Subject: Indoor 12 kV switchgear for our ring substations

We supply towns and factories from 12 kV cable rings. We need a dry-air insulated ring main unit, free of greenhouse gas, for indoor rooms at -5 to 40 °C, sometimes damp. Each row has eight panels: two ring cables, four outgoing feeders with their own protection, one panel for voltage metering and one that powers the substation's controls. We'd take 150 rows a year. This is a middle-priced product.

Ratings are 630 A, 50 Hz, 20 kA for 3 s with a 50 kA peak, 42 kV test voltage and 75 kV impulse, to IEC 62271-200, -100 and -102. Cables arrive from below on screened tees for EN 50181 cones of type C, with M16 bolts.

The row must fit within 3.7 m width, 2.3 m height and 1.1 m depth, everything included. Our lifting gear takes 1,000 kg at most. Operators stand in front; if a fault burns inside, the hot gas must leave elsewhere.

Staff must be able to isolate a cable, earth it, see that it is earthed and padlock it. A cable compartment may open only when its cables are earthed, and they must stay earthed while it is open. Switching by hand may take no more than 250 N on a 300 mm handle. Breakers must trip when the busbar is dead, work by hand without any supply, and be ready to close again within 15 s. We don't want to handle gas on site for 30 years, but we do want to see its pressure.

Our works cuts, folds, welds and machines metal, and assembles and tests switchgear. Around us are the usual foundries, forges, moulders, resin casters, spring makers, platers and electrical wholesalers.

---

## What the ratings do to the copper, the gaps and the walls

Three cases size most of the row. A 20 kA fault heats the copper for 3 s. A 50 kA peak pushes neighbouring phases apart with 2×10⁻⁷ × 50,000² / 0.16 = 3.1 kN per metre at 160 mm spacing. The gas loads every tank wall for life.

I fill with dry air at 0.4 bar over the room's pressure. More pressure would shorten the gaps but load flat walls harder. The isolating gap is about 125 mm, so it doesn't depend on the pressure alone.

## Eight panels in 3.7 metres

Three phases side by side at 160 mm need a panel pitch of at least 480 mm: 8 × 480 = 3.84 m, too wide. I stand the phases one behind another. Panels are then 400 or 420 mm wide, and one straight shaft from the front serves all three phases.

A single tank would make the row one lift of about 2 t. Eight tanks would lift easily but need seven joints with 21 busbar couplers. Three tanks, for two, three and three panels, need six couplers. At about 250 kg a panel, the heaviest section is 750 kg.

## Flat walls that hold gas

The tanks are 304 stainless, 3 mm thick with 6 mm ends. Unstiffened, a wall 1,040 mm high would see 0.04 × 1040² / (2 × 3²) = 2,400 MPa. Channel ribs stiffen roof, floor and back; the rails that carry the drives stiffen the front. The widest free strip there is 241 mm, which gives 129 MPa. At 40 °C the gas reaches 0.5 bar and the strip 160 MPa, and the load heats it further. 304 yields at about 210 MPa, so the hottest gas has to be worked out.

A disc in each tank's floor bursts at 1 bar over the room. The gas goes into a channel under and behind the tank and leaves through slots at the back. At that pressure the walls pass yield and may stay bulged. This stays open: seams and bushings must be shown to hold until the disc opens, or the ribs must stand closer.

## Break in vacuum, isolate in air

Dry air is a poor medium for breaking 20 kA, so seven panels have vacuum interrupters. The metering panel has plain copper links. A withdrawable breaker would isolate too, but can't leave a sealed tank. Instead, pairs of blades swing between service, isolated and earthed, 53° apart. Separate disconnector and earthing shafts would double the eight sealed shafts that the blades need.

A cast epoxy skeleton carries the poles, shafts and lower contacts of each panel, with fins between phases. Busbars are 30 × 10 mm copper: 630 / 300 = 2.1 A/mm². At 20 kA they carry 67 A/mm²; warm copper takes about 150 A²s/mm⁴ per kelvin, so 67² × 3 / 150 = 90 K.

## Closing without a supply

A magnetic actuator has few pieces but needs stored electricity to close. A spring can be wound by hand. The closing spring pulls with 480 to 1,650 N over 40 mm, about 42 J. The contact springs take 3 × 1,290 N × 3 mm = 12 J and the opening spring about 7 J; the rest moves the mechanism.

The main shaft turns 15°. Its yoke, 46 mm long, moves the pole beam 12 mm: 9 mm of gap and 3 mm of contact wipe. A hook holds the breaker closed until a coil or button trips it. A 24 V battery keeps the coils alive when the busbar is dead. With the closing button held in by hand, the motor would wind the spring and close a tripped breaker again and again. A contact on the button's solenoid therefore stops the motor while the button is held.

## One slide that knows where the blades are

With one handle for three positions, a single swing could run from service through to earth. I use two ports with a crank each. A floating lever adds their movements on one slide, 32 mm for each crank, and the slide turns the blades. Springs throw each crank over centre.

The same slide covers the wrong port and holds the cable cover down. Its finger stands 2 mm above a cover that must rise 23 mm to come off, and only in the earthed position does it face a slot. With the cover off, a weighted latch blocks the finger. The finger moves in a 25 mm gap between covers, where a hand could be nipped. A steel strip on the cable cover closes that gap, and rises with the cover in front of the drive cover. The two cranks lock each other, and a link from the breaker blocks the disconnector while the breaker is closed.

## Making 150 rows a year

Frames, covers and tanks are cut and folded; 150 sets don't repay press tools. Frame and covers are 2 mm, bent at an inside radius of one thickness. Cranks, main levers, cams and yokes run to about 1,050 or 1,200 a year each and are investment cast, with stock left on working faces. Lower contacts, 3,600 a year, are forged with draft. Bushings are epoxy cast under pressure round their conductors and flanges. Port flaps and guards are moulded with 2.5 mm walls and 1° draft.

I buy what needs its own type test or special plant: interrupters, couplers, transformers, relays, gear motors, coils, bearings, seals, gauges and burst discs.

## From the tank outward

The tank's front, roof, floor and ends are welded first. Skeletons, busbars and interrupters form a core that slides in from behind. Cable and side bushings are welded in, earth contacts brazed from the front, and the back closes the tank. Seals, bearings and the blades' output cranks follow, then the drives, the gauge and filling.

The frame is built round the tank. On site the sections are lifted by ears on the tank ends and pushed together on 16 mm guide pins. Their lower joining screws go in from behind, so erection needs room there. Earth bar, back sheets, relay boxes and covers come last.

## Check against the request

- Eight panels: met: metering, station supply, two rings, four feeders with relays.
- Width, height, depth: met, at 3,329, 2,050 and 992 mm over screw heads and handles.
- Lift of 1,000 kg: met on the estimate of 750 kg; to be weighed.
- 630 A: 2.1 A/mm² in the bars; temperature rise to be tested.
- 20 kA for 3 s: missed in the earth contacts, and in the 16 mm² transformer leads, which lie ahead of their fuses. The earth straps and bar have the busbars' 300 mm² and heat by the same 90 K; with 150 mm² it would be 133² × 3 / 150 = 350 K, too hot for bare copper. The straps are 50 × 6 mm, since only 8 mm is free beside the drive rails. The earth contacts have short necks of 10 × 10 mm: 200² × 3 / 150 = 800 K, less what flows off into their spine. They need 300 mm² too. The blades leave them 10 mm of width, so they must be 30 mm high; how the blades then run on, and with what friction, has to be worked out and tested. The transformers' fuses must sit in the tees. A fused tee has to be found that fits the 298 mm from the cones' axis down to the station transformer's sockets.
- 50 kA peak, 42 kV, 75 kV and breaking capacity: to be tested to IEC 62271-200, -100 and -102.
- Cones C with M16: met, on all 24.
- Arc gas away from the operator: it is led to the back, from the tanks and from the cable compartments; to be tested. Two ways forward, over the tanks' roofs and through the sill's 50 mm wire holes, are still open and must be shut by sheets and glands. The room needs free space there. Vents in the cable covers would let it out forward, so there are none, and the cables run warmer. Instead, a flap of 0.5 mm steel behind each panel's cables folds open into the rear channel. It yields at 200 × 0.5² × 320 / 4 = 4,000 N mm, which takes 4,000 / (300 × 90 × 50) = 0.003 N/mm², or 0.03 bar. A cable cover then carries 0.003 × 416 × 655 = 0.8 kN, and the wide cover of panels 1 and 2 carries 0.003 × 796 × 655 = 1.6 kN. The arc's peak can be higher and must be calculated. Nothing holds the middle of the wide cover's lower edge, where it may bulge and let gas out forward; the test must show whether the post needs another stud there.
- Isolate, earth, see, padlock: met in function; the view through each sight tube is to be tested.
- Cover only with earthed cables: met. Panels 1 and 2 share one compartment, and a cover for each would open it with only one of them earthed. One cover therefore spans both panels, and both slides hold it. With a cover off, the latch keeps its cables earthed; its strength against a forced handle isn't shown yet and needs a sum.
- 250 N on the handle: the spring takes 28 N m / 0.3 m = 93 N; blade friction comes on top, to be tested. Winding the closing spring takes at most 1,650 × 0.02 × 17 / 63 / 0.3 = 30 N.
- Tripping with a dead busbar: met for about 15 minutes, by a new, warm battery, at 7 A from 3.4 Ah; after that missed: only the buttons trip. A larger battery must cover the longest outage, which the buyer has to name. At 7 A it soon outgrows the relay box, but 3,700 - 3,329 = 371 mm are free beside the row.
- Hand operation without supply: met, by buttons and hand crank.
- Ready within 15 s: met. A full turn of the cam takes (63 / 17) / 30 min = 7.4 s.
- 30 years without gas work: to be tested. Fifteen shafts pass through rubber seals, two on each.
- Visible pressure: met, one gauge a tank, but nothing sends an alarm.
- Damp rooms, -5 to 40 °C: to be tested; only the relay boxes of panels 3 to 8 are heated. The other two need heaters.
- Price: not costed.

Other weak spots remain. The breaker has no trip-free link: tripped while it closes, it still closes for a moment before it opens. IEC 62271-100 allows that only if it then stays open with the closing order held, which must be tested. The cam's peak ends at 182° and the roller stands at 39°, so the roller drops off after 143° of the cam's turn; the closing spring pulls for 180 - 15 = 165°. This must be tested. Closing the earthing switch on a live cable is unproven. The switch must pass making tests at 50 kA; stronger toggle springs would load the handle more.

The model that follows doesn't have the higher earth contacts, the fuses in the tees, the larger battery, the two heaters or the sheets and glands yet. All of them hold up its release.

design.py (build123d, millimetres) builds the pieces and their assembly, and ends with product, the parts list, where each made piece names the folder of its shop programs. Its other words: bodies: what moves as one, the first standing still; joins: how the copies of a body hold; joints: a tree, each at 0 in the pose drawn; stops: copies that meet at the end of a range; loops: pins that close a linkage; couples: gears, screws, belts and cables; followers: pushed along until they touch; springs: their two ends; order: each copy with the way it comes from, and how far; show: about six seconds of the product at work; stands: false if it is held, hung or bolted down; mounted: what a wall, door or bench holds; yearly: how many are made in a year; spec: the ratings, loads, sizes and flows of such a product; drives: what moves each axis; tools: tool points with their payload; harnesses: wires and cables with their ends, holds and runs, cut to length; fills: oil, gas, sand, potting or vacuum in a vessel, not drawn. Part 1 of 6:

FILE: design.py
"""Dry-air insulated ring main unit, 12 kV 630 A 20 kA: eight panels on three sealed tanks."""
import math
from collections import namedtuple

from build123d import *


# The covers' faces lie in y = 0. A pair (u, z) is a place seen from the front: u to the right of a panel's datum, z above the floor.

# ---- Row
PANEL_W, NARROW_W = 420, 400
SHORT_W, LONG_W = 2 * NARROW_W, 3 * PANEL_W  # a block is the panels that share a tank
ROW_W, ROW_H = SHORT_W + 2 * LONG_W, 2050
ROW_D = 960
SHEET = 2  # frame and covers; every sheet is bent at an inside radius of one thickness
CLEAR = {5: 5.5, 6: 6.6, 8: 9, 10: 11}
PITCH = {4: 0.7, 5: 0.8, 6: 1, 8: 1.25, 10: 1.5, 16: 2}
G_QUARTER, G_EIGHTH = (13.16, 1.337), (9.73, 0.907)  # ISO 228: diameter, pitch
COLLAR_H = 1.8  # extruded round each M5 thread in sheet
TIGHT, MOULDED_TIGHT, SEAT_TIGHT = 0.04, 0.09, 0.03  # interference of a press fit; a bearing's seat is P7
WALL, DRAFT = 2.5, 1  # of mouldings
RUNNING, END_PLAY = 0.05, 0.3  # what comes off a journal, and off a face that turns beside another

# ---- Frame
FRAME_Y, FRAME_H, POST_W = 25, 1590, 36
FLOOR_LIP_Y, FLOOR_LIP_H = 10, 18
SILL_Z, SILL_H, SILL_D = 684, 44, 198
EAR_Y, EAR_W, LIFT_Z, LIFT_D = (405, 840), 64, 1625, 28  # the tank's ears; the upper ones stand through the roof
FRAME_BOLTS, GUIDE_PINS = [(y, z) for y in EAR_Y for z in (428, 1512)], [(y, 1555) for y in EAR_Y]  # (y, z)
GUIDE_D, GUIDE_L = 16, 120
BACK_SCREW_IN, BACK_SCREW_Z = 18, (300, 1200)
EARTH_Y, EARTH_BAR_Z, EARTH_BAR_W, EARTH_BAR_T, STANDOFF_D = 237, 30, 30, 10, 20
EARTH_STRAP_U, STRAP_FOOT_U, BAR_END_U, STRAP_W, STRAP_T = -204, -178, 110, 50, 6
WIRE_WAY, BRACKET_T = (-110, 110), 3  # (from the panel's middle, y)
CABLE_Y, CT_Z, CT_FOOT_T, CT_SCREWS, CLEAT_Z = 140, 270, 6, [(-70, 42), (70, 42)], 130
ARC_W, ARC_H, ARC_Z = 300, 90, 187  # the opening behind each panel's cables, for an arc's gas

# ---- Covers
SEAM, SCREW_IN = 2, 14  # from a panel's edge to its covers and to their screws
SHOULDER_D, SHOULDER_HOLE, SHOULDER_THREAD = 7, 7.5, 6  # of those screws
CABLE_COVER_Z = (5, 660)
DRIVE_COVER_Z, STRIP_Z = (685, 1476), (1479, 1580)
SHALLOW = FRAME_Y - SHEET - 0.5  # flanges that pass in front of a cross rail
COVER_SLIDE, COVER_LIFT, STUD_Z = 18, 23, 622  # a cable cover slides up in its keyholes, and is free at their wide ends
DRIVE_SCREW_Z, STRIP_ROW = (720, 1132, 1424), 1519
WINDOW_W, WINDOW_H, WINDOW_Z = 120, 80, 555
HANDLE_W, WIDE_HANDLE_W, HANDLE_H, HANDLE_OUT, HANDLE_Z = 270, 680, 36, 26, 626
HANDLE_T, STUD_D, STUD_NECK = 3, 8, 5
WIDE_STUDS = [(-386, STUD_Z), (-14, 416), (386, STUD_Z), (-386, 210), (386, 210)]  # from the block's middle; the second hangs in the post
TAG_Z, WARNING_Z, NOTICE_Z, WIDE_TAG_Z, WIDE_WARNING_Z = 345, 184, 109, 281, 120
FINGER_W, FINGER_PLAY, FINGER_Z = 20, 3, CABLE_COVER_Z[1] + 2  # what holds the covers down
COVER_LATCH, LATCH_REACH, LATCH_TILT, LATCH_STUD = (75, 649), 53, 16.5, 8

# ---- Front of the drives
GAUGE, SIGHT, ROUND_HOLE = (-110, 1392), (-112, 928), 64
MAIN, POSITION_WINDOW, COUNTER, CHARGE_WINDOW = (56, 1412), (8, 1367), (61, 1366), (87, 1192)
TRIP_BUTTON, CLOSE_BUTTON, CHARGE_PORT = (107, 1310), (57, 1234), (142, 1212)
ISOLATE_PORT, EARTH_PORT, PORT_D = (68, 1023), (68, 867), 28
SWITCH_WINDOWS, TEST_STRIP, BOLT_U, PIN_HOLE = [(110, 972), (67, 919)], (-86, 829), 139, (-34, 790)  # PIN_HOLE: from the right edge
FLAP_PIN, FLAP_STAPLE, GUARD_PIN, GUARD_STAPLE = -32, 34, -30, 32  # from the port or button
FLAP_Y, STAPLE_Y, FLAP_H, FLAP_OPEN = -7, -17, 46, 100
SHACKLE_R, SHACKLE_D = 11, 6
TEST_BLANK_W, TEST_BLANK_H, SCORE = 117, 31, 0.25
KNUCKLE_Z, GUARD_WEB, HEEL_Z, FLAP_PIN_D, FLAP_PIN_L, CARRIER_T, CHARGE_EYE = (-15, 18), (-7, 7), 11, 4.5, 24, 3, 14

# ---- Relay box; places on the door are from the panel's middle
BOX_H, DOOR_H, DOOR_D, DOOR_GAP, DOOR_Z = ROW_H - FRAME_H, 454, 20, 3, 1819
BOX_D, BOX_BOLTS, DIN_Z, BUS_HOLE = 370, [(-120, 60), (120, 320)], 1830, (300, 70)
EARTH_SCREW = (-20, 320)  # in the first box of each block
DOOR_STUD, DOOR_STUD_FOOT = (-22, 1635), 3  # earths the door
HINGE_IN, HINGE_Y, HINGE_UP, DOOR_OPEN, LOCK_IN, LOCK_HOLE = 14, 9, 176, 100, 56, 16
LOCK_TURN, LUG_W, LUG_R = 100, 3, 10.5  # the cam swings past upright, so that its weight keeps it at either stop
LOOP_TIE_IN, LOOP_TIE_Z, LINTEL_H = 110, 1790, 25  # the door's wires are tied to the lintel and to the door's flange
RIVET_D, RIVET_Z = 6, (-9, 9)  # cast on the hinges
METERS, CONTROLLER, SELECTOR = [(x, 1970) for x in (-90, 0, 90)], (80, 1834), (14, 1666)
RELAY, RELAY_W, RELAY_H, RELAY_CUT = (-67, 1812), 150, 184, (138, 172)
RELAY_SCREEN, RELAY_KEYS = (0, 33), [(x, y) for x in (-12, 14, 40) for y in (-31, -59)]
SUPPLY, SUPPLY_W, SUPPLY_H = (-76, 1840), 78, 146
LAMP_Z, BUTTON_Z = 1736, 1666
LAMP_X = {"station": (35, 95), "incomer": (80, 140), "feeder": (80, 140)}
LINK_X = {"station": (-105, -60), "feeder": (-136, -91, -46)}
STRIP_X = {PANEL_W: dict(knob=-154, blank=-104, volts=-30, fault=64, lamp=146), NARROW_W: dict(knob=-118, volts=-40, lamp=137)}
DEVICE_HOLE, METER_CUT = 22.3, 45  # IEC 60947-5-1, IEC 61554
INDICATOR_W, INDICATOR_H, INDICATOR_X, INDICATOR_ROW = 68, 34, (-20, 0, 20), 8
INDICATOR_D, BOARD_W, BOARD_H, BOARD_T, BOARD_IN, BOARD_PLUG_X = 24, 62, 28, 1.6, 5, 10
RailUnit = namedtuple("RailUnit", "u w h depth nose shoulder ways")
CONTROL_BREAKER = RailUnit(-120, 35.6, 85, 68, 45, 44, 2)
POWER_SUPPLY, BATTERY = RailUnit(-30, 85, 125, 128, 110, 115, 4), RailUnit(-55, 85, 191, 110, 170, 60, 2)
SUPPLY_BREAKER, METER_FUSES = RailUnit(24, 17.8, 85, 68, 45, 44, 2), RailUnit(15, 3 * 8.2, 72, 56, 50, 32, 3)
PUMP_RELAY = RailUnit(-87, 27, 78, 66, 30, 30, 5)
HEATER, HEATER_AMPS = RailUnit(-35, 30, 76, 50, 60, 20, 2), 0.8  # keeps the relay box dry
TERMINAL_ROW = RailUnit(85, 16 * 6.2, 47.7, 42, 33.4, 31.5, 16)
CASE_D = dict(meter=55, fault=70, controller=75, relay=110, supply=80, lamp=42, button=52, selector=60, link=30, sockets=25)  # behind the sheet's face

# ---- Tank
TANK_T, TANK_END_T, TANK_Y, TANK_Z = 3, 6, (260, 910), (450, 1490)
INSIDE_Y, TANK_IN = TANK_Y[0] + TANK_T, SHEET + TANK_END_T  # TANK_IN: from a block's side to the gas
GAS_BAR = 0.4  # over the air outside
RAIL_D, RAIL_H, RAIL_Z, SPARE_RAIL_Z = 60, 40, (704, 1108, 1352), 985  # the spare one only stiffens the wall
REAR_RIB_Z, RIB_Y, RIB_W, RIB_D, RIB_T = (763, 1177), 585, 200, 36, 4  # the lower rear rib lies inside
END_RIB_Y, END_RIB_Z, END_RIB_D, BARRIER_Z = 570, 870, 20, 820
DESICCANT_Z, BURST_Y, BURST_D = 560, 790, 140
HOUSING_D, HOUSING_Y, HOUSING_BOLT, SHAFT_D = 70, (222, 275), 28, 30
SEALED_D = SHAFT_D - 0.01  # ground, h6
HOUSING_L, BLIND_L, HOUSING_THREAD = HOUSING_Y[1] - HOUSING_Y[0], 24, 13
SEAT_D, BEARING_Y, BEARING_L, SEAL_L = 40, HOUSING_Y[0] + 1, 20, 7  # one bore for NK 30/20 and two seals 30 x 40 x 7
SEAL_Y = BEARING_Y + BEARING_L
COMB_U, COMB_Z, COMB_W, COMB_T, COMB_REACH, LEAD_IN = -165, 732, 25, 10, 52, 1.5
TAB_Z, JOGGLE_Y, COMB_END_Y = 752, (280, 335), 895
GAUGE_Y, VALVE_Y, PIPE_W, PIPE_BORE, GAUGE_THREAD, VALVE_THREAD = 40, 85, 25, 6, 14, 9
VIEWER_D, VIEWER_LENS = 60, 28
VIEWER_L, VIEWER_SPIGOT = TANK_Y[0] + 2, 50
RAIL_T, BARRIER_T = 5, 2

# ---- Current path
PHASE_PITCH, POLE_U = 160, 10
PHASE_Y = [412 + k * PHASE_PITCH for k in range(3)]
BAR_W, BAR_T, BAR_EDGE = 30, 10, 2  # 2.1 A/mm2
LINK_W, LINK_BACK, LINK_END = 25, 26, 15
BOTTLE_Z, BOTTLE_D, BOTTLE_H, STEM_D, STEM_OUT, STEM_STUD = 1035, 68, 165, 22, 24, 39
STEM_Z = BOTTLE_Z + BOTTLE_H + STEM_OUT
WASHER_D, WASHER_T, NUT_H = 22, 2.6, 11  # every bolted current joint has a conical spring washer
GAP, WIPE = 9, 3
BUS_Z, BUS_BACK, SHUNT_LEFT, BUS_SHORT = 1210, 35, 70, 110
SHUNT_L, LEAVES = math.hypot(SHUNT_LEFT, BUS_BACK), 25
ROD_L, CONTACT_SPRING_L, BEAM_W, BEAM_H, BEAM_WEB = 126, 45, 45, 40, 10
ROD_D, ROD_NECK, ROD_HEAD, ROD_THREAD, KEYHOLE = 38, 14, ROD_L + CONTACT_SPRING_L + BEAM_WEB + WIPE, 21, 20
ROD_FOOT, ROD_CORE, ROD_GROOVES, ROD_GUIDE = 28, 22, [(24 + 18 * k, 38 + 18 * k) for k in range(5)], 30
CONTACT_D, CONTACT_H, CONTACT_ARM, CONTACT_STUD = 40, 24, 16, 23
TONGUE_X, TONGUE_ROOT, TONGUE_L = ISOLATE_PORT[0] - POLE_U, -CONTACT_H - 4, 27
SPRING_SEAT_Z = STEM_Z + BAR_T + NUT_H + ROD_L
BEAM_Z = MAIN[1] - (GAP + WIPE) / 2
YOKE_R, YOKE_SPAN, SWING = MAIN[0] - POLE_U, 116, 15
OVERTRAVEL, OVERSWING, BEAM_ROOM = 0.7, 1.25, 1  # degrees past the latch: to the cam's peak, and until the beam has used up its room
KNUCKLE_D, KNUCKLE_W, KNUCKLE_L, KNUCKLE_IN = 20, 16, 26, 34
PIVOT, BLADE_L, BLADE_T, BLADE_HEX, CLIP_R, CLIP_L = (68, 790), 215, 5, 24, 110, 30
BLADE_SHAFT_Y, SKELETON_BACK, FIN_T, END_T, TAIL_D = HOUSING_Y[1] + END_PLAY, 812, 10, 15, 22
BLADE_HUB, BLADE_SOCKET, BUSH_L, BUSHES = 36, 40, 20, [(30, 34), (25, 28)]  # the main shaft's bushes: bore, outside
BUSH_Y = [PHASE_Y[1] - (PHASE_PITCH - FIN_T) / 2 - BUSH_L, PHASE_Y[1] + (PHASE_PITCH - FIN_T) / 2]
YOKE_HUB, YOKE_SEAT, CLIP_T = (PHASE_PITCH - FIN_T) / 2 - END_PLAY, -15, 0.8
BUSHING_U, BUSHING_Z = (120, 0, -120), 590
Flange = namedtuple("Flange", "pitch inner resin outer")  # a stainless frame, cast into a three-phase bushing; widths across the row of phases
CABLE_FLANGE, SIDE_FLANGE, FLANGE_T, FLANGE_LAP = Flange(BUSHING_U[0], 56, 74, 116), Flange(PHASE_PITCH, 70, 86, 130), 3, 3
CONE_TIP, CONE_FOOT, CONE_L, CONE_COLLAR, CONE_Y = 46, 56, 90, 70, 240  # EN 50181 outer cone C
CONDUCTOR_D, CONDUCTOR_TIP, CONE_THREAD = 28, INSIDE_Y - CONE_Y + CONE_L + 1, 29
TAP_OUT, TAP_RING, TAP_SPINE, TAP_PAD = 8, (42, 58), 30, 43  # the tap board: ahead of the flange, its rings' diameters, and below their centres
RISER_SEATS, RISER_SPIGOT, RISER_KNEE_U, RELIEF = [INSIDE_Y - y + BAR_T / 2 for y in PHASE_Y], 20, 10, 2.5
SOCKET_D, SOCKET_NOSE, SOCKET_Z, SOCKET_BORE, SOCKET_L, LAP_Z = 36, 28, -60, 20, 22, SHEET - BUS_SHORT  # the side conductor
KEY_W, KEY_DEEP, CABLE_KEYS, CABLE_KNURL, SIDE_KNURL = 4, 1.5, (30, 18), (70, 36), (-70, -94)  # what holds a conductor in its resin
RUBBER_TIGHT = 1.2  # across a plugged cone
STATION_X = (SHORT_W - PANEL_W) / 2  # from the block's middle: each socket stands under its tee
TRANSFORMER_W, VT_H, STATION_H, TEE_L = 300, 200, 230, 190
TRANSFORMER_FEET, TOWER_H, SECONDARY_Y, SECONDARY_H = [(-100, -78), (100, -78)], 60, -48, 24

# ---- Both drives: two plates on pillars. Depths are from the front plate's face
DRIVE_Y, PLATE_T, CAGE = 130, 5, 60
REAR = PLATE_T + CAGE
PILLAR_D, PILLAR_STEP, PILLAR_SPIGOT, PILLAR_BORE, PILLAR_GROOVE, SLIDE_T = 22, 14, 12, 8.5, 4.5, 4
CAGED = (PLATE_T + END_PLAY, REAR - END_PLAY)  # the room of what turns between the plates
WEB, WEB_T = REAR + PLATE_T + END_PLAY, 12  # cranks behind the rear plate
FLAG_Y, FLAG_T, FLAG_HUB, FLAG_GRIP, NOSE_FLAT = 8, 2.5, 14, 8, 1.5
SMALL_HEX, LARGE_HEX, HEX_CORNER, HEX_PLAY = 17, 25, 0.6, 0.05
BREAKER_TIES, SWITCH_TIES = [(-45, 1325), (-45, 1245), (60, 1150)], [(-30, 945)]  # bridges for cable ties


def polar(r, angle, about=(0, 0)):
    return about[0] + r * math.cos(math.radians(angle)), about[1] + r * math.sin(math.radians(angle))


def rel(place, origin):
    return place[0] - origin[0], place[1] - origin[1]


def bearing(place):
    return math.degrees(math.atan2(place[1], place[0]))


def off(place, across, up):
    return place[0] + across, place[1] + up


# ---- Breaker drive
MODULE, PINION_TEETH, WHEEL_TEETH, MESH_ANGLE = 2, 17, 63, 125
MOTOR_TORQUE = 10  # N m at the pinion
BACKLASH, FIRST_TOOTH = 0.15, MESH_ANGLE + 180 + 180 / WHEEL_TEETH
CAM = polar(MODULE * (PINION_TEETH + WHEEL_TEETH) / 2, MESH_ANGLE, CHARGE_PORT)
ROLLER_ARM, ROLLER_ANGLE, ROLLER_D = 130, -45, 22
ROLLER = polar(ROLLER_ARM, ROLLER_ANGLE, MAIN)
CAM_BASE, CAM_DROP, NOTCH_R, NOTCH_TILT = 21, 182, 12.5, -38
CLOSING_LAW = [(0, 15.5), (12, 13.9), (25, 10.3), (40, 6.5), (55, 3.9), (70, 2.2), (85, 0.9), (100, 0), (113, -0.53), (125, -OVERTRAVEL)]  # (cam's turn, breaker's angle)
BUFFER_D, BUFFER_BORE, BUFFER_L = 36, PILLAR_D - 1, 30
COIL_THREAD, SENSOR_THREAD = (20, 1.5), (12, 1)  # diameter, pitch
HOOK, LINK_GUIDE, SPRING_POST = (180, RAIL_Z[2]), (40, RAIL_Z[1]), (-130, RAIL_Z[2])
BREAKER_PILLARS, BARB = [HOOK, LINK_GUIDE, SPRING_POST], math.dist(ROLLER, HOOK) + ROLLER_D / 2
PAWL_REACH, PAWL_DROP, FLAG_KNEE = 78, 18, (88, 1247)
PAWL = polar(PAWL_DROP, NOTCH_TILT - 90, polar(-PAWL_REACH, NOTCH_TILT, CAM))
SENSOR, SENSOR_GAP, SENSOR_L, SENSOR_HOLE = polar(48, -60, CAM), 1.2, 35, 18  # the wheel's hole comes before it only past dead centre
HOOK_PIN, PAWL_PIN, LINK_PIN, OPENING_PIN = (150, 1375), (32, 1290), polar(56, 180 + SWING / 2, MAIN), (40, 1352)
LINK_PIN_D, LOCK_PIN, LOCK_PIN_D, TOE_R, RIM_R = 9.8, (24, 1255), 8, 45, 66  # the interlock link's toe stands at TOE_R of the disconnector's crank
THROW, PAST_CENTRE, CLOSING_EAR, CLOSING_DEPTH = 20, 15, (-155, CAM[1]), 108
CRANK_PIN = polar(THROW, -PAST_CENTRE, CAM)
LATCH_LAYER, CAM_LAYER, LEVER_LAYER, GEAR_LAYER = (15, 21.7), (22.7, 28), (37, 47), (53, 63.7)
ROLLER_SEAT, ROLLER_W, ROLLER_STUD, ROLLER_THREAD = 29, 12, 23, 12  # KR 22, with a stud M10 x 1
CAM_BEARING_D, CAM_BEARING, CAM_WEB, CONE_REACH = 30, (64, 77), (77.3, 87.3), 7  # RNA 4903
PUSH, MOTOR_SCREWS, SWITCH_CLIPS, PINION_JOURNAL = 10, [(-24, -27), (38, 22)], [(-24, 0), (24, 0)], 12
MAIN_BAR, MAIN_JOURNAL, MAIN_NOSE, LEVER_HEX = 32, 20, 16, (16, LEVER_LAYER[1])
MAIN_SHOULDER, YOKE_HEX = HOUSING_Y[1] + 1 - DRIVE_Y, (BUSH_Y[0] + BUSH_L - DRIVE_Y, PHASE_Y[1] + YOKE_SEAT - DRIVE_Y)
WHEEL_SEAT, WHEEL_SEAT_Y = 20, 59
CAM_JOURNALS, CAM_HUB, PAWL_JOURNAL, PAWL_NOSE, HOOK_HUB = (16, 22), 23, 12, 11, CAGE - BUFFER_L - END_PLAY

# ---- Drive of the three-position switch: a floating lever adds up two cranks, each of which moves the slide by STEP
CRANK_R, STEP, CRANK_PIN_D, DISC_R, SECTOR_R = 40, 32, 14, 54, 86
TURN, PORTS_APART = math.degrees(math.asin(STEP / CRANK_R)), ISOLATE_PORT[1] - EARTH_PORT[1]
FULCRUM = off(EARTH_PORT, STEP, PORTS_APART / 2)
SWITCH_PILLARS = [(-88, RAIL_Z[0]), (140, RAIL_Z[1])]
DISC_LAYER, FORK_LAYER = (49, 55), (55.3, 60.6)
TOGGLE_EAR_U, TOGGLE_DEPTH, SHUTTER_Y, HANDLE_Y = -66, 32, 10, 30
CRANK_JOURNALS, CRANK_COLLAR, FULCRUM_D, CRANK_NOSE, DOG = (22, 16), 18, 16, 20, 60
OUTPUT_JOURNAL = (WEB + WEB_T + 5, INSIDE_Y - DRIVE_Y)

# ---- Springs. Each end of a tension spring turns about a place, on a pin of that diameter
Coil = namedtuple("Coil", "outer wire coils free")
Spring = namedtuple("Spring", "coil depth start start_pin end end_pin")
BRIDGE = 8  # of a plate's ear


def from_ear(coil, depth, ear, end, end_pin):
    """A spring whose first hook lies round the bridge of an ear."""
    eye = coil.outer - 2 * coil.wire
    return Spring(coil, depth, off(ear, math.sqrt(eye ** 2 - BRIDGE ** 2) / 2 - PLATE_T, 0), eye, end, end_pin)


CONTACT_COIL = Coil(34, 6, 3.5, 54)  # 1,030 N at touch, 1,550 N closed
CLOSING_SPRING = from_ear(Coil(40, 7, 23, 234), CLOSING_DEPTH, CLOSING_EAR, CRANK_PIN, 13)  # 480 to 1,650 N, 42 J
OPENING_SPRING = Spring(Coil(26, 4, 23, 140), 22, SPRING_POST, PILLAR_STEP, OPENING_PIN, 12)  # 340 to 500 N
LATCH_SPRING = Spring(Coil(8, 1, 72, 87), 10, HOOK_PIN, 5, PAWL_PIN, 5)  # 26 N
TOGGLE_SPRINGS = [from_ear(Coil(32, 6.3, 18, 161), TOGGLE_DEPTH, (TOGGLE_EAR_U, port[1]), polar(CRANK_R, hand * TURN, port), CRANK_PIN_D)
                  for hand, port in ((1, ISOLATE_PORT), (-1, EARTH_PORT))]  # 1,020 to 1,690 N

# ---- Blocks and panels
Block = namedtuple("Block", "name x w")
Bay = namedtuple("Bay", "n block mid w x kind")  # mid: the panel's middle; x: its datum
BLOCKS = [Block("A", (SHORT_W - ROW_W) / 2, SHORT_W), Block("B", (ROW_W - 3 * LONG_W) / 2, LONG_W), Block("C", (ROW_W - LONG_W) / 2, LONG_W)]
LEFT, MIDDLE, RIGHT = BLOCKS


def datums(w):
    """The panels' datums, from the middle of a block of that width."""
    return [-PANEL_W, 0, PANEL_W] if w == LONG_W else [s * (w - PANEL_W) / 2 for s in (-1, 1)]


def coupled(b):
    """The sides of a block that have a neighbour: -1 left, 1 right."""
    return [s for s, last in ((-1, LEFT), (1, RIGHT)) if b != last]


BAYS = [Bay(k + 1, LEFT, LEFT.x + (k - 0.5) * NARROW_W, NARROW_W, LEFT.x + u, ("metering", "station")[k]) for k, u in enumerate(datums(SHORT_W))]
BAYS += [Bay(n, b, b.x + u, PANEL_W, b.x + u, "incomer" if n < 5 else "feeder") for n, (b, u) in enumerate([(b, u) for b in (MIDDLE, RIGHT) for u in datums(LONG_W)], 3)]
BREAKERS, CABLE_BAYS, FEEDERS, GAUGE_BAYS = BAYS[1:], BAYS[2:], BAYS[4:], [BAYS[0], BAYS[2], BAYS[5]]

CUT = Mode.SUBTRACT
UP = (Align.CENTER, Align.CENTER, Align.MIN)
BEHIND = Plane.XY.rotated((180, 0, 0))


# ======== Sketch planes and features that many pieces share

def front(y):
    """Sketches on it are in (u, z); a negative amount extrudes backward."""
    return Plane.XZ.offset(-y)


def side(x):
    return Plane.YZ.offset(x)


def level(z):
    return Plane.XY.offset(z)


def discs(d, *places, mode=Mode.ADD):
    with Locations(*(places or [(0, 0)])):
        Circle(d / 2, mode=mode)


def holes(d, *places):
    discs(d, *places, mode=CUT)


def pads(w, h, *places, r=0, mode=Mode.ADD):
    with Locations(*(places or [(0, 0)])):
        RectangleRounded(w, h, r, mode=mode) if r else Rectangle(w, h, mode=mode)


def field(x0, x1, y0, y1, r=0, mode=Mode.ADD):
    pads(abs(x1 - x0), abs(y1 - y0), ((x0 + x1) / 2, (y0 + y1) / 2), r=r, mode=mode)


def slot(p, q, w, mode=Mode.ADD):
    with Locations(((p[0] + q[0]) / 2, (p[1] + q[1]) / 2)):
        SlotCenterToCenter(math.dist(p, q), w, rotation=math.degrees(math.atan2(q[1] - p[1], q[0] - p[0])), mode=mode)


def hexagon(across_flats, mode=Mode.ADD):
    RegularPolygon(across_flats / 2, 6, major_radius=False, mode=mode)


def outline(points, r=0, mode=Mode.ADD):
    """A polygon with its corners rounded; a third number is that corner's own radius or, if negative, its chamfer."""
    face = Face(Wire.make_polygon([Vector(*p[:2]) for p in points]))
    radii = [p[2] if len(p) > 2 else r for p in points]
    for radius in sorted(set(radii) - {0}):
        corners = [Vector(*p[:2]) for p, own in zip(points, radii) if own == radius]
        vertices = [v for v in face.vertices() if Vector(v) in corners]
        face = face.fillet_2d(radius, vertices) if radius > 0 else face.chamfer_2d(-radius, -radius, vertices)
    add(face if face.normal_at().Z > 0 else -face, mode=mode)


def ease(sketch, inside, outside=0):
    """Rounds the sharp inside and outside corners of a sketch's rim."""
    for radius, convex in ((inside, False), (outside, True)):
        face, corners = sketch.face(), []
        for vertex in face.outer_wire().vertices() if radius else ():
            ways = [edge % end * (1 - 2 * end) for edge in face.edges() for end in (0, 1) if (edge @ end - Vector(vertex)).length < 1e-4]
            between = ways[0] + ways[1]
            if between.length > 0.1 and face.is_inside(Vector(vertex) + between.normalized() * 0.02) == convex:
                corners.append(vertex)
        if corners:
            fillet(corners, radius)


def arm(p, q, r1, r2):
    """Two round ends and the tangents between them."""
    way = bearing(rel(q, p))
    spread = math.degrees(math.acos((r1 - r2) / math.dist(p, q)))
    a, b, c, d = polar(r1, way + spread, p), polar(r1, way - spread, p), polar(r2, way - spread, q), polar(r2, way + spread, q)
    add(Face(Wire([Edge.make_three_point_arc(a, polar(-r1, way, p), b), Edge.make_line(b, c), Edge.make_three_point_arc(c, polar(r2, way, q), d), Edge.make_line(d, a)])))


def band(points, t, radius, aside=0):
    """A face of width t along a line whose corners have that radius, or aside from it."""
    line, faces = [Vector(*p) for p in points], []
    ways = [(b - a).normalized() for a, b in zip(line, line[1:])]
    lefts = [Vector(-w.Y, w.X) for w in ways]
    for shift in (aside + t / 2, aside - t / 2):
        start = here = line[0] + lefts[0] * shift
        edges = []
        for k, corner in enumerate(line[1:-1]):
            hand = math.copysign(1, ways[k].cross(ways[k + 1]).Z)
            setback = radius * math.tan(math.radians(ways[k].get_angle(ways[k + 1])) / 2)
            centre = corner - ways[k] * setback + lefts[k] * (hand * radius)
            arc = [centre + n.normalized() * (shift - hand * radius) for n in (lefts[k], lefts[k] + lefts[k + 1], lefts[k + 1])]
            edges += [Edge.make_line(here, arc[0]), Edge.make_three_point_arc(*arc)]
            here = arc[2]
        end = line[-1] + lefts[-1] * shift
        faces.append((start, end, edges + [Edge.make_line(here, end)]))
    (a0, a1, left), (b0, b1, right) = faces
    return Face(Wire([*left, Edge.make_line(a1, b1), *right, Edge.make_line(b0, a0)]))


def folded(points, t, r=None):
    """The section of a sheet of thickness t, bent along this centre line at the inside radius r."""
    add(band(points, t, (r or t) + t / 2))


def pan(corners, depths):
    """A cover's face (corners anticlockwise, in y = 0) with a flange folded back from each edge; depth 0: no flange."""
    bend, n = 2 * SHEET, len(corners)
    points = [Vector(x, 0, z) for x, z in corners]
    ways = [(points[(k + 1) % n] - points[k]).normalized() for k in range(n)]
    outs = [Vector(w.Z, 0, -w.X) for w in ways]
    flat = [points[k] - outs[k - 1] * (bend * bool(depths[k - 1])) - outs[k] * (bend * bool(depths[k])) for k in range(n)]
    with BuildSketch(front(0), mode=Mode.PRIVATE) as face:
        outline([(p.X, p.Z) for p in flat])
    extrude(face.sketch, amount=-SHEET)
    for k in (k for k in range(n) if depths[k]):
        relief = [(depths[k] + bend) * (ways[(j + 1) % n].dot(outs[j]) > 0) for j in (k - 1, k)]  # at an inside corner
        with BuildSketch(Plane(flat[k] + ways[k] * relief[0], outs[k], ways[k]), mode=Mode.PRIVATE) as flange:
            folded([(-1, SHEET / 2), (bend - SHEET / 2, SHEET / 2), (bend - SHEET / 2, depths[k])], SHEET)
        extrude(flange.sketch, amount=(flat[(k + 1) % n] - flat[k]).length - sum(relief))


def tray(w, z0, z1, bottom, sides, top):
    pan([(-w / 2, z0), (w / 2, z0), (w / 2, z1), (-w / 2, z1)], [bottom, sides, top, sides])


def block(x0, x1, y0, y1, z0, z1, mode=Mode.ADD):
    with Locations(((x0 + x1) / 2, (y0 + y1) / 2, (z0 + z1) / 2)):
        Box(abs(x1 - x0), abs(y1 - y0), abs(z1 - z0), mode=mode)


def boss(d, y0, y1, *places, mode=Mode.ADD):
    """Round, along y, at places (u, z)."""
    with Locations(*[(u, (y0 + y1) / 2, z) for u, z in places or [(0, 0)]]):
        Cylinder(d / 2, y1 - y0, rotation=(90, 0, 0), mode=mode)


def bore(d, y0, y1, *places):
    boss(d, y0, y1, *places, mode=CUT)


def peg(d, z0, z1, *places, mode=Mode.ADD):
    """Round, along z, at places (x, y)."""
    with Locations(*[(x, y, z0) for x, y in places or [(0, 0)]]):
        Cylinder(d / 2, z1 - z0, align=UP, mode=mode)


def drill(d, z0, z1, *places):
    peg(d, z0, z1, *places, mode=CUT)


def turned(profile, r=0, mode=Mode.ADD, about=Axis.Z):
    """A profile of (diameter, length along the axis), revolved."""
    across = Vector(1, 0, 0)
    with BuildSketch(Plane(about.position, across, across.cross(about.direction)), mode=Mode.PRIVATE) as half:
        outline([(d / 2, *rest) for d, *rest in profile], r)
    revolve(half.sketch.faces(), about, mode=mode)


def spindle(profile, place=(0, 0), mode=Mode.ADD):
    """A solid profile of (diameter, y), revolved about the place (u, z)."""
    turned([(0, profile[0][1]), *profile, (0, profile[-1][1])], mode=mode, about=Axis((place[0], 0, place[1]), (0, 1, 0)))


def flats(across_flats, y0, y1):
    """Cuts a hexagon on a shaft along y."""
    with BuildSketch(front(y0), mode=Mode.PRIVATE) as chips:
        Circle(across_flats)
        hexagon(across_flats, CUT)
    extrude(chips.sketch, amount=y0 - y1, mode=CUT)


def corners_of(across_flats):
    """The diameter that a hexagon is cut from; it leaves the corners blunt."""
    return round(1.13 * across_flats)


def hex_bore(across_flats, y0, y1):
    with BuildSketch(front(y0), mode=Mode.PRIVATE) as hole:
        hexagon(across_flats)
        fillet(hole.vertices(), HEX_CORNER)
    extrude(hole.sketch, amount=y0 - y1, mode=CUT)


def tap_drill(d, depth, pitch=None):
    """The core hole under a thread of that depth: its diameter, its full depth and the depth of its point."""
    pitch = pitch or PITCH[d]
    core = round(d - pitch + 0.01, 1)
    return core, depth + 2 * pitch, round(depth + 2 * pitch + 0.3 * core, 2)


def blind_thread(d, depth, mouth, way, pitch=None):
    core, full, tip = tap_drill(d, depth, pitch)
    turned([(0, 0), (d, 0), (d, depth), (core, depth), (core, full), (0, tip)], mode=CUT, about=Axis(mouth, way))


def pin_foot(d, y, into, r=-END_PLAY):
    """Profile points, in rising y, of a pin's filleted or chamfered foot on a face; into: the way in which the body lies."""
    rim = d + 2 * abs(r) + 0.4
    return [(d, y, r), (rim, y), (rim, y + into)][::into]


def hook_groove(d, spring):
    """Profile points of the groove in which a spring's hook lies."""
    half = ((d, 0.7 * spring.coil.wire), (spring.end_pin, 0.25 * spring.coil.wire))
    return [(size, spring.depth + s * y) for s in (-1, 1) for size, y in half[::-s]]


def hook_windows(spring, origin):
    """The spring's hook goes through both, round the bridge between them."""
    for s in (-1, 1):
        pads(spring.coil.wire + 2, (spring.coil.outer - BRIDGE) / 2, (spring.depth, spring.start[1] - origin[1] + s * (spring.coil.outer + BRIDGE) / 4), r=1)


def key_grooves(d, places):
    """Profile points, downward along the axis."""
    return [point for z in places for point in ((d, z), (d - 2 * KEY_DEEP, z), (d - 2 * KEY_DEEP, z - KEY_W), (d, z - KEY_W))]


def tie_slots(*places):
    for place in places:
        pads(6, 12, off(place, -7, 0), off(place, 7, 0), r=2.5, mode=CUT)


def sheds(core, outside, first, pitch, count):
    """Profile points of ribs that lengthen the creepage path."""
    half = ((core, 5.5), (core + 3, 3.8), (outside - 2, 2.2), (outside, 1))
    return [(d, first + k * pitch + s * z) for k in range(count) for s in (-1, 1) for d, z in half[::-s]]


def gear(teeth, first):
    """Involute teeth, 20 degrees, with half of the pair's backlash; the first tooth points at that angle."""
    pitch = MODULE * teeth / 2
    base, root, tip = pitch * math.cos(math.radians(20)), pitch - 1.25 * MODULE, pitch + MODULE
    involute = lambda r: math.tan(math.acos(base / r)) - math.acos(base / r)
    half = lambda r: math.degrees((math.pi * MODULE - BACKLASH) / (4 * pitch) + involute(pitch) - involute(max(r, base)))
    radii = [max(base, root) + (tip - max(base, root)) * k / 3 for k in range(4)]
    edges = []
    for a in (first + k * 360 / teeth for k in range(teeth)):
        for s in (-1, 1):
            edges.append(Edge.make_spline([Vector(*polar(r, a + s * half(r))) for r in radii]))
            if base > root:
                edges.append(Edge.make_line(polar(root, a + s * half(root)), polar(base, a + s * half(root))))
        edges.append(Edge.make_three_point_arc(polar(tip, a - half(tip)), polar(tip, a), polar(tip, a + half(tip))))
        edges.append(Edge.make_three_point_arc(polar(root, a + half(root)), polar(root, a + 180 / teeth), polar(root, a + 360 / teeth - half(root))))
    add(Face(Wire.combine(edges, tol=1e-5)[0]))


def collars(way, *mouths):
    """Tapped M5, extruded that way through the sheet."""
    for mouth in mouths:
        for d, mode in ((5 + SHEET, Mode.ADD), (5, CUT)):
            add(Solid.make_cylinder(d / 2, SHEET + COLLAR_H, Plane(mouth, z_dir=way)), mode=mode)


def keyholes(*places):
    """A cover stud drops COVER_LIFT from the wide end."""
    for place in places:
        slot(off(place, 0, 0.2), off(place, 0, COVER_LIFT), STUD_NECK + 0.4)
        discs(STUD_D + 1, off(place, 0, COVER_LIFT))


# ======== Frame

def earth_bar_slot():
    """The earth bar lies in it"""
    field(EARTH_Y - EARTH_BAR_W / 2 - 1, EARTH_Y + EARTH_BAR_W / 2 + 1, EARTH_BAR_Z - 0.2, EARTH_BAR_Z + EARTH_BAR_T + 2.8)


def make_side_wall(hand, inner):
    """hand 1: a block's left wall, flanges toward +x; -1: its right wall. An inner one faces another block. Outer face in x = 0."""
    top, back = FRAME_H - SHEET, ROW_D - 1.5 * SHEET
    with BuildPart() as wall:
        with BuildSketch():
            folded([(hand * x, y) for x, y in ((POST_W, FRAME_Y + 1), (1, FRAME_Y + 1), (1, back), (30, back))], SHEET)
        extrude(amount=top)
        block(0, hand * POST_W, FRAME_Y, FRAME_Y + 2 * SHEET, 0, SHEET, CUT)  # the floor pan passes under the flange
        block(0, hand * POST_W, ROW_D - 8, ROW_D, top - 4, top, CUT)  # room for the roof's bend
        with BuildSketch(front(FRAME_Y)):
            keyholes(*[(hand * SCREW_IN, z) for z in {STUD_Z, *[z for x, z in WIDE_STUDS if x * hand < -SCREW_IN]}])
        extrude(amount=-SHEET, mode=CUT)
        collars((0, 1, 0), *[(hand * SCREW_IN, FRAME_Y, z) for z in (*DRIVE_SCREW_Z, STRIP_ROW)])
        collars((0, -1, 0), *[(hand * BACK_SCREW_IN, ROW_D - SHEET, z) for z in BACK_SCREW_Z])
        with BuildSketch(side(0)):
            discs(CLEAR[8], *FRAME_BOLTS)
            earth_bar_slot()
            if inner:
                discs(GUIDE_D + 2, *GUIDE_PINS)
                pads(2 * PHASE_PITCH + 100, 130, (PHASE_Y[1] + BUS_BACK, BUS_Z), r=5)  # the couplers pass
        extrude(amount=hand * SHEET, mode=CUT)
    return wall.part


def make_partition(deep=True):
    """Stands behind a seam. Between the narrow panels it is only a post."""
    top = FRAME_H - SHEET
    with BuildPart() as wall:
        with BuildSketch(level(SHEET)):
            folded([(-POST_W, FRAME_Y + 1), (POST_W - 1, FRAME_Y + 1), (POST_W - 1, TANK_Y[0] if deep else 45)], SHEET)
        extrude(amount=top - SHEET)
        collars((0, 1, 0), *[(s * SCREW_IN, FRAME_Y, z) for s in (-1, 1) for z in (*DRIVE_SCREW_Z, STRIP_ROW)])
        with BuildSketch(front(FRAME_Y)):
            keyholes(*([(-SCREW_IN, STUD_Z), (SCREW_IN, STUD_Z)] if deep else WIDE_STUDS[1:2]))
            if not deep:
                field(-POST_W, -16, DRIVE_SCREW_Z[0] + 12, DRIVE_SCREW_Z[1] - 12)  # room for the slide of panel 1
        extrude(amount=-SHEET, mode=CUT)
        if deep:
            with BuildSketch(side(POST_W)):
                field(SILL_D, TANK_Y[0], SILL_Z - SHEET, top)  # clears the tank's rails
                field(TANK_Y[0] - 12, TANK_Y[0], 0, 14)  # clears the floor pan's bend
                earth_bar_slot()
            extrude(amount=-SHEET, mode=CUT)
    return wall.part


def transformer_bolts():
    return [off(foot, x, CABLE_Y) for x in (-STATION_X, STATION_X) for foot in TRANSFORMER_FEET]


def make_floor_pan(w):
    """Floor and back of the cable bays; its top flange carries the tank"""
    back, top = TANK_Y[0] + 1, TANK_Z[0] - 1
    with BuildPart() as floor:
        with BuildSketch(side(0)):
            folded([(FLOOR_LIP_Y + 1, FLOOR_LIP_H), (FLOOR_LIP_Y + 1, 1), (back, 1), (back, top), (back + 40, top)], SHEET)
        extrude(amount=w / 2 - SHEET, both=True)
        if w == LONG_W:
            drill(14, 0, SHEET, *[(u + s * 130, 42) for u in datums(w) for s in (-1, 1)])  # foundation bolts M12
            with BuildSketch():  # one opening for three cables, so that no iron rings a phase
                pads(2 * BUSHING_U[0] + 70, 70, *[(u, CABLE_Y) for u in datums(w)], r=5)
            extrude(amount=SHEET, mode=CUT)
            collars((0, -1, 0), *[(u + x, TANK_Y[0] + SHEET, CT_Z + z) for u in datums(w) for x, z in CT_SCREWS])
        else:
            drill(14, 0, SHEET, *[(s * (w / 2 - 30), y) for y in (70, 190) for s in (-1, 1)])  # foundation bolts M12, beside the transformers
            block(POST_W - w / 2, w / 2 - POST_W, 0, FLOOR_LIP_Y + 3 * SHEET, 0, FLOOR_LIP_H, CUT)  # the transformers slide in here
            collars((0, 0, 1), *[(x, y, 0) for x, y in transformer_bolts()])
        with BuildSketch(front(TANK_Y[0])):
            pads(ARC_W, ARC_H, *[(u, ARC_Z) for u in datums(w)], r=5)
        extrude(amount=-SHEET, mode=CUT)
    return floor.part


def back_screws(w):
    return [(s * (w / 2 - BACK_SCREW_IN), z) for s in (-1, 1) for z in BACK_SCREW_Z]


def make_back_sheet(w):
    """Back of the relief channel, folded over as the roof"""
    mids = [b.mid - b.block.x for b in BAYS if b.block == (MIDDLE if w == LONG_W else LEFT)]
    with BuildPart() as back:
        with BuildSketch(side(0)):
            folded([(ROW_D - 1, 0), (ROW_D - 1, FRAME_H - 1), (SILL_D, FRAME_H - 1)], SHEET)
        extrude(amount=w / 2, both=True)
        with BuildSketch(front(ROW_D)):
            pads(240, 8, *[(u, 120 + 24 * k) for u in datums(w) for k in range(10)], r=3)  # arc vents
            discs(CLEAR[5], *back_screws(w))
        extrude(amount=SHEET, mode=CUT)
        with BuildSketch(level(FRAME_H)):  # for the lifting ears
            pads(2 * TANK_IN + 4, EAR_W + 4, *[(s * w / 2, y) for s in (-1, 1) for y in EAR_Y])
        extrude(amount=-SHEET, mode=CUT)
        collars((0, 0, -1), *[(*off(BOX_BOLTS[1], x, 0), FRAME_H) for x in mids], (*off(EARTH_SCREW, mids[0], 0), FRAME_H))
    return back.part


def make_cross_rail(w):
    """Sill under the drives, and head rail over them; its top in z = 0."""
    bays = [b for b in BAYS if b.block == (MIDDLE if w == LONG_W else LEFT)]
    seams = [b.mid - b.w / 2 - b.block.x for b in bays[1:]]
    with BuildPart() as rail:
        with BuildSketch(side(0)):
            folded([(FRAME_Y - 1, -SILL_H), (FRAME_Y - 1, -1), (SILL_D, -1)], SHEET)
        extrude(amount=w / 2 - SHEET, both=True)
        with BuildSketch():
            for x in (-w / 2, *seams, w / 2):
                field(x - POST_W - 0.5, x + POST_W + 0.5, FRAME_Y - SHEET, FRAME_Y + 5)
            for x in seams:
                field(x + POST_W - 2.5, x + POST_W + 0.5, FRAME_Y, SILL_D if w == LONG_W else 47)
            discs(50, *[off(WIRE_WAY, b.mid - b.block.x, 0) for b in bays])
        extrude(amount=-2 * SHEET, mode=CUT)
        collars((0, 0, -1), *[(*off(BOX_BOLTS[0], b.mid - b.block.x, 0), 0) for b in bays])
        with BuildSketch(front(FRAME_Y)):
            pads(2 * POST_W, 24, *[(x, -SILL_H) for x in (-w / 2, *seams, w / 2)])  # the cover studs rise here
            discs(LATCH_STUD + 0.3, *[off(COVER_LATCH, u, -SILL_Z) for u in datums(w)])
        extrude(amount=SHEET, mode=CUT)
    return rail.part


def make_arc_flap():
    """Shuts an opening in the floor pan's back from behind, welded on along its top; an arc's pressure folds it open into the relief channel"""
    return flat_plate(ARC_W + 20, ARC_H + 20, 0.5, 3)


def make_cable_bracket():
    """Three seats with slots for the cable straps; its back in y = 0"""
    reach = TANK_Y[0] - CABLE_Y
    with BuildPart() as bracket:
        with BuildSketch(side(0)):
            folded([(-BRACKET_T / 2, -40), (-BRACKET_T / 2, 0), (-reach, 0)], BRACKET_T)
        extrude(amount=155, both=True)
        with BuildSketch():
            discs(42, *[(u, -reach) for u in BUSHING_U])
            pads(20, 5, *[(u, 32 - reach) for u in BUSHING_U], r=2)
        extrude(amount=2, both=True, mode=CUT)
    return bracket.part


def make_cable_seal():
    """Bonded over the floor's opening; it stretches round the cables"""
    with BuildPart() as seal:
        add(flat_plate(2 * BUSHING_U[0] + 100, 100, 3, 10))
        drill(24, 0, 3, *[(u, 0) for u in BUSHING_U])
    return seal.part


def standoffs(b):
    """Where a block carries the earth bar, from its middle."""
    return [datums(b.w)[0] + STRAP_FOOT_U] + [datums(b.w)[-1] + BAR_END_U] * (b == RIGHT)


def make_earth_standoff():
    """Welded on the floor and tapped M10; it leaves room for nuts under the earth bar"""
    return plain_tube(STANDOFF_D, 10, EARTH_BAR_Z - SHEET)


def make_earth_bar():
    """Lies flat along the back of all cable bays"""
    length = ROW_W - 20
    with BuildPart() as bar:
        with BuildSketch():
            Rectangle(length, EARTH_BAR_W)
            holes(CLEAR[10], *[(b.x + x, 0) for b in BLOCKS for x in standoffs(b)])
            holes(11, (length / 2 - 45, 0), (length / 2 - 15, 0))  # DIN 43673 bar end, for the station's earth
            holes(11, *[(b.x + u, 0) for b in BAYS for u in (-60, 60)])  # cable screens
        extrude(amount=EARTH_BAR_T)
    return bar.part


def make_earth_link(w):
    """Joins the tabs of a tank's earth combs, outside it"""
    with BuildPart() as link:
        with BuildSketch():
            Rectangle(2 * datums(w)[-1] + BAR_W, BAR_W)
            holes(10, *[(u, 0) for u in datums(w)])  # tapped M10
        extrude(amount=BAR_T)
    return link.part


def make_earth_strap():
    """From a tank's first earth comb, round the end of the drive rail and down to the earth bar"""
    top, foot = (COMB_U, TAB_Z + COMB_T + STRAP_T / 2), (STRAP_FOOT_U, EARTH_BAR_Z + EARTH_BAR_T + STRAP_T / 2)
    with BuildPart() as strap:
        with BuildSketch(front(TANK_Y[0] - 2 - STRAP_W / 2 - EARTH_Y)):  # its rear edge stays 2 off the tank
            folded([off(top, 14, 0), (EARTH_STRAP_U, top[1]), (EARTH_STRAP_U, foot[1]), off(foot, 14, 0)], STRAP_T)
        extrude(amount=STRAP_W / 2, both=True)
        for u, z in (top, foot):
            drill(CLEAR[10], z - STRAP_T, z + STRAP_T, (u, 0))
    return strap.part


# ======== Covers

def make_cable_cover():
    w = PANEL_W - 2 * SEAM
    with BuildPart() as cover:
        tray(w, *CABLE_COVER_Z, 0, SHALLOW, SHALLOW)
        with BuildSketch(front(0)):
            pads(WINDOW_W, WINDOW_H, (0, WINDOW_Z), r=8)
            discs(STUD_D, *[(s * (PANEL_W / 2 - SCREW_IN), STUD_Z) for s in (-1, 1)])
        extrude(amount=-SHEET, mode=CUT)
        cover_slots(w, BOLT_U)
    return cover.part


def cover_slots(w, *bolts):
    """Slots for the floor pan's lip and for the slides' fingers"""
    block(-w / 2, w / 2, FLOOR_LIP_Y - 0.3, FLOOR_LIP_Y + SHEET + 0.3, 0, FLOOR_LIP_H + 1, CUT)
    half = FINGER_W / 2 + FINGER_PLAY
    for bolt in bolts:
        block(bolt - half, bolt + half, SHUTTER_Y - FINGER_PLAY, FRAME_Y, CABLE_COVER_Z[1] - SHEET, CABLE_COVER_Z[1], CUT)


def make_wide_cover():
    """Spans panels 1 and 2, which share a compartment. The slides of both hold it, so that it lifts only with both earthed."""
    w = SHORT_W - 2 * SEAM
    with BuildPart() as cover:
        tray(w, *CABLE_COVER_Z, 0, SHALLOW, SHALLOW)
        with BuildSketch(front(0)):
            pads(WINDOW_W, WINDOW_H, (-NARROW_W / 2, WINDOW_Z), r=8)
            discs(STUD_D, *WIDE_STUDS)
        extrude(amount=-SHEET, mode=CUT)
        cover_slots(w, *[u + BOLT_U for u in datums(SHORT_W)])
    return cover.part


def make_gap_shield():
    """Welded on a cable cover's face, it shuts the gap in which the slide's finger moves. Its joggle lets it rise with the cover in front of the drive cover."""
    foot, top = CABLE_COVER_Z[1] - 14, DRIVE_COVER_Z[0] - 2
    with BuildPart() as shield:
        with BuildSketch(side(0)):
            folded([(-SHEET / 2, foot), (-SHEET / 2, foot + 11), (-1.5 * SHEET, foot + 17), (-1.5 * SHEET, top)], SHEET)
        extrude(amount=NARROW_W / 2 - 5, both=True)
    return shield.part


def make_cover_handle(w):
    """A round-ended grip, open below for the fingers. Its top flange is welded to the cover."""
    mid, bend = HANDLE_T / 2, HANDLE_H / 2 - 2 * HANDLE_T
    face, top = mid - HANDLE_OUT, HANDLE_H / 2 - mid
    with BuildPart() as handle:
        with BuildSketch(front(-HANDLE_OUT)):
            SlotOverall(w, HANDLE_H)
            field(-w, w, bend, HANDLE_H, mode=CUT)
        extrude(amount=-HANDLE_T)
        with BuildSketch(side(0)):
            folded([(face, 0), (face, top), (0, top)], HANDLE_T)
        extrude(amount=(w - HANDLE_H) / 2 + math.sqrt(HANDLE_H ** 2 / 4 - bend ** 2), both=True)
    return handle.part


def make_cover_stud():
    """Welded into the cover from behind; its neck hangs in a keyhole of the frame."""
    shank, near, far = STUD_D - 0.2, END_PLAY - FRAME_Y, -FRAME_Y - SHEET - END_PLAY
    with BuildPart() as stud:
        turned([(0, 3), (8, 3), (12, 1.5), (12, 0), (shank, 0), (shank, near), (STUD_NECK, near), (STUD_NECK, far), (shank, far), (shank, far - 2), (shank - 2, far - 3), (0, far - 3)])
    return stud.part

def make_cover_latch(riveted=True):
    """Rocks on its stud in the sill. The cover's top flange holds its nose down; with the cover off, its heavy tail lifts the nose into the path
    of the slide's finger, until the ledge meets that finger. The switch then stays earthed"""
    top, tip, tilt = CABLE_COVER_Z[1] - SHEET - COVER_LATCH[1], BOLT_U - COVER_LATCH[0], math.radians(LATCH_TILT)
    ledge = (FINGER_Z - COVER_LATCH[1] - tip * math.sin(tilt)) / math.cos(tilt)
    shoulder, behind, d = FRAME_Y - SHEET - 0.1, FRAME_Y + 0.1, LATCH_STUD
    head = [(d, behind), (1.5 * d, behind), (1.5 * d, behind + 2, -1)] if riveted else [(d, behind + 4.15)]
    with BuildPart() as latch:
        with BuildSketch(front(SHUTTER_Y - 2)):
            field(0, tip, ledge - 2, top)
            Circle(LATCH_REACH, mode=Mode.INTERSECT)
            outline([(0, top), (-85, top - 3, 4), (-85, -16, 4), (-20, -16, 4), (0, -10, 4), (tip, -10, 2), (tip, ledge), (0, ledge)])
        extrude(amount=-10)
        spindle([*pin_foot(14, SHUTTER_Y + 8, -1, -0.5), (14, shoulder), (d, shoulder), *head])
    return latch.part


def flat_plate(w, h, t, r):
    """Window panes, tags and notices."""
    with BuildPart() as plate:
        with BuildSketch():
            RectangleRounded(w, h, r)
        extrude(amount=t)
    return plate.part


def make_window_pane():
    return flat_plate(WINDOW_W + 16, WINDOW_H + 16, 3, 10)


def make_panel_tag():
    return flat_plate(62, 50, 2, 3)


def make_notice_plate():
    return flat_plate(300, 40, 1, 5)


def make_warning_plate():
    with BuildPart() as plate:
        with BuildSketch():
            outline([(-50, 0), (50, 0), polar(100, 60, (-50, 0))], 5)
        extrude(amount=1)
    return plate.part


def flap_seats(breaker):
    """(port, pin, staple) of each flap on the breaker's or the switch's carrier."""
    if breaker:
        return [(CHARGE_PORT, FLAP_PIN, FLAP_STAPLE), (TRIP_BUTTON, GUARD_PIN, GUARD_STAPLE), (CLOSE_BUTTON, GUARD_PIN, GUARD_STAPLE)]
    return [(port, FLAP_PIN, FLAP_STAPLE) for port in (ISOLATE_PORT, EARTH_PORT)]


def carrier_seats(breaker):
    """The same, from the first port."""
    return [(rel(port, flap_seats(breaker)[0][0]), pin, staple) for port, pin, staple in flap_seats(breaker)]


def make_drive_cover(bay):
    """About the panel's middle."""
    breaker, shift = bay in BREAKERS, bay.x - bay.mid
    with BuildPart() as cover:
        tray(bay.w - 2 * SEAM, *DRIVE_COVER_Z, FRAME_Y, FRAME_Y, FRAME_Y)
        bore(SHOULDER_HOLE, 0, SHEET, *[(s * (bay.w / 2 - SCREW_IN), z) for s in (-1, 1) for z in DRIVE_SCREW_Z])
        bore(6, 0, SHEET, off(PIN_HOLE, bay.w / 2, 0))
        with BuildSketch(front(0).shift_origin((shift, 0, 0))):
            discs(ROUND_HOLE, SIGHT, *[GAUGE] * (bay in GAUGE_BAYS))
            discs(16, *SWITCH_WINDOWS)
            for port, pin, staple in flap_seats(False) + flap_seats(True) * breaker:
                discs(PORT_D, port)
                pads(10.6, 34, off(port, pin, -7))
                pads(3.6, 16.6, off(port, staple, 0))
            if breaker:
                discs(20, MAIN, POSITION_WINDOW, CHARGE_WINDOW)
                pads(24, 12, COUNTER, r=2)
            if bay.kind == "station":
                pads(108, 22, TEST_STRIP, r=10)
        extrude(amount=-SHEET, mode=CUT)
        block(shift + BOLT_U - 2 * STEP - 12, shift + BOLT_U + 12, SHUTTER_Y - 2, FRAME_Y, DRIVE_COVER_Z[0], DRIVE_COVER_Z[0] + SHEET, CUT)
        if bay in CABLE_BAYS:  # scored blanks for a gauge and for test sockets
            with BuildSketch(front(0)):
                pads(TEST_BLANK_W + 1, TEST_BLANK_H + 1, TEST_STRIP, r=15)
                pads(TEST_BLANK_W - 1, TEST_BLANK_H - 1, TEST_STRIP, r=14, mode=CUT)
                if bay not in GAUGE_BAYS:
                    discs(ROUND_HOLE + 1, GAUGE)
                    holes(ROUND_HOLE - 1, GAUGE)
            extrude(amount=-SCORE, mode=CUT)
    return cover.part
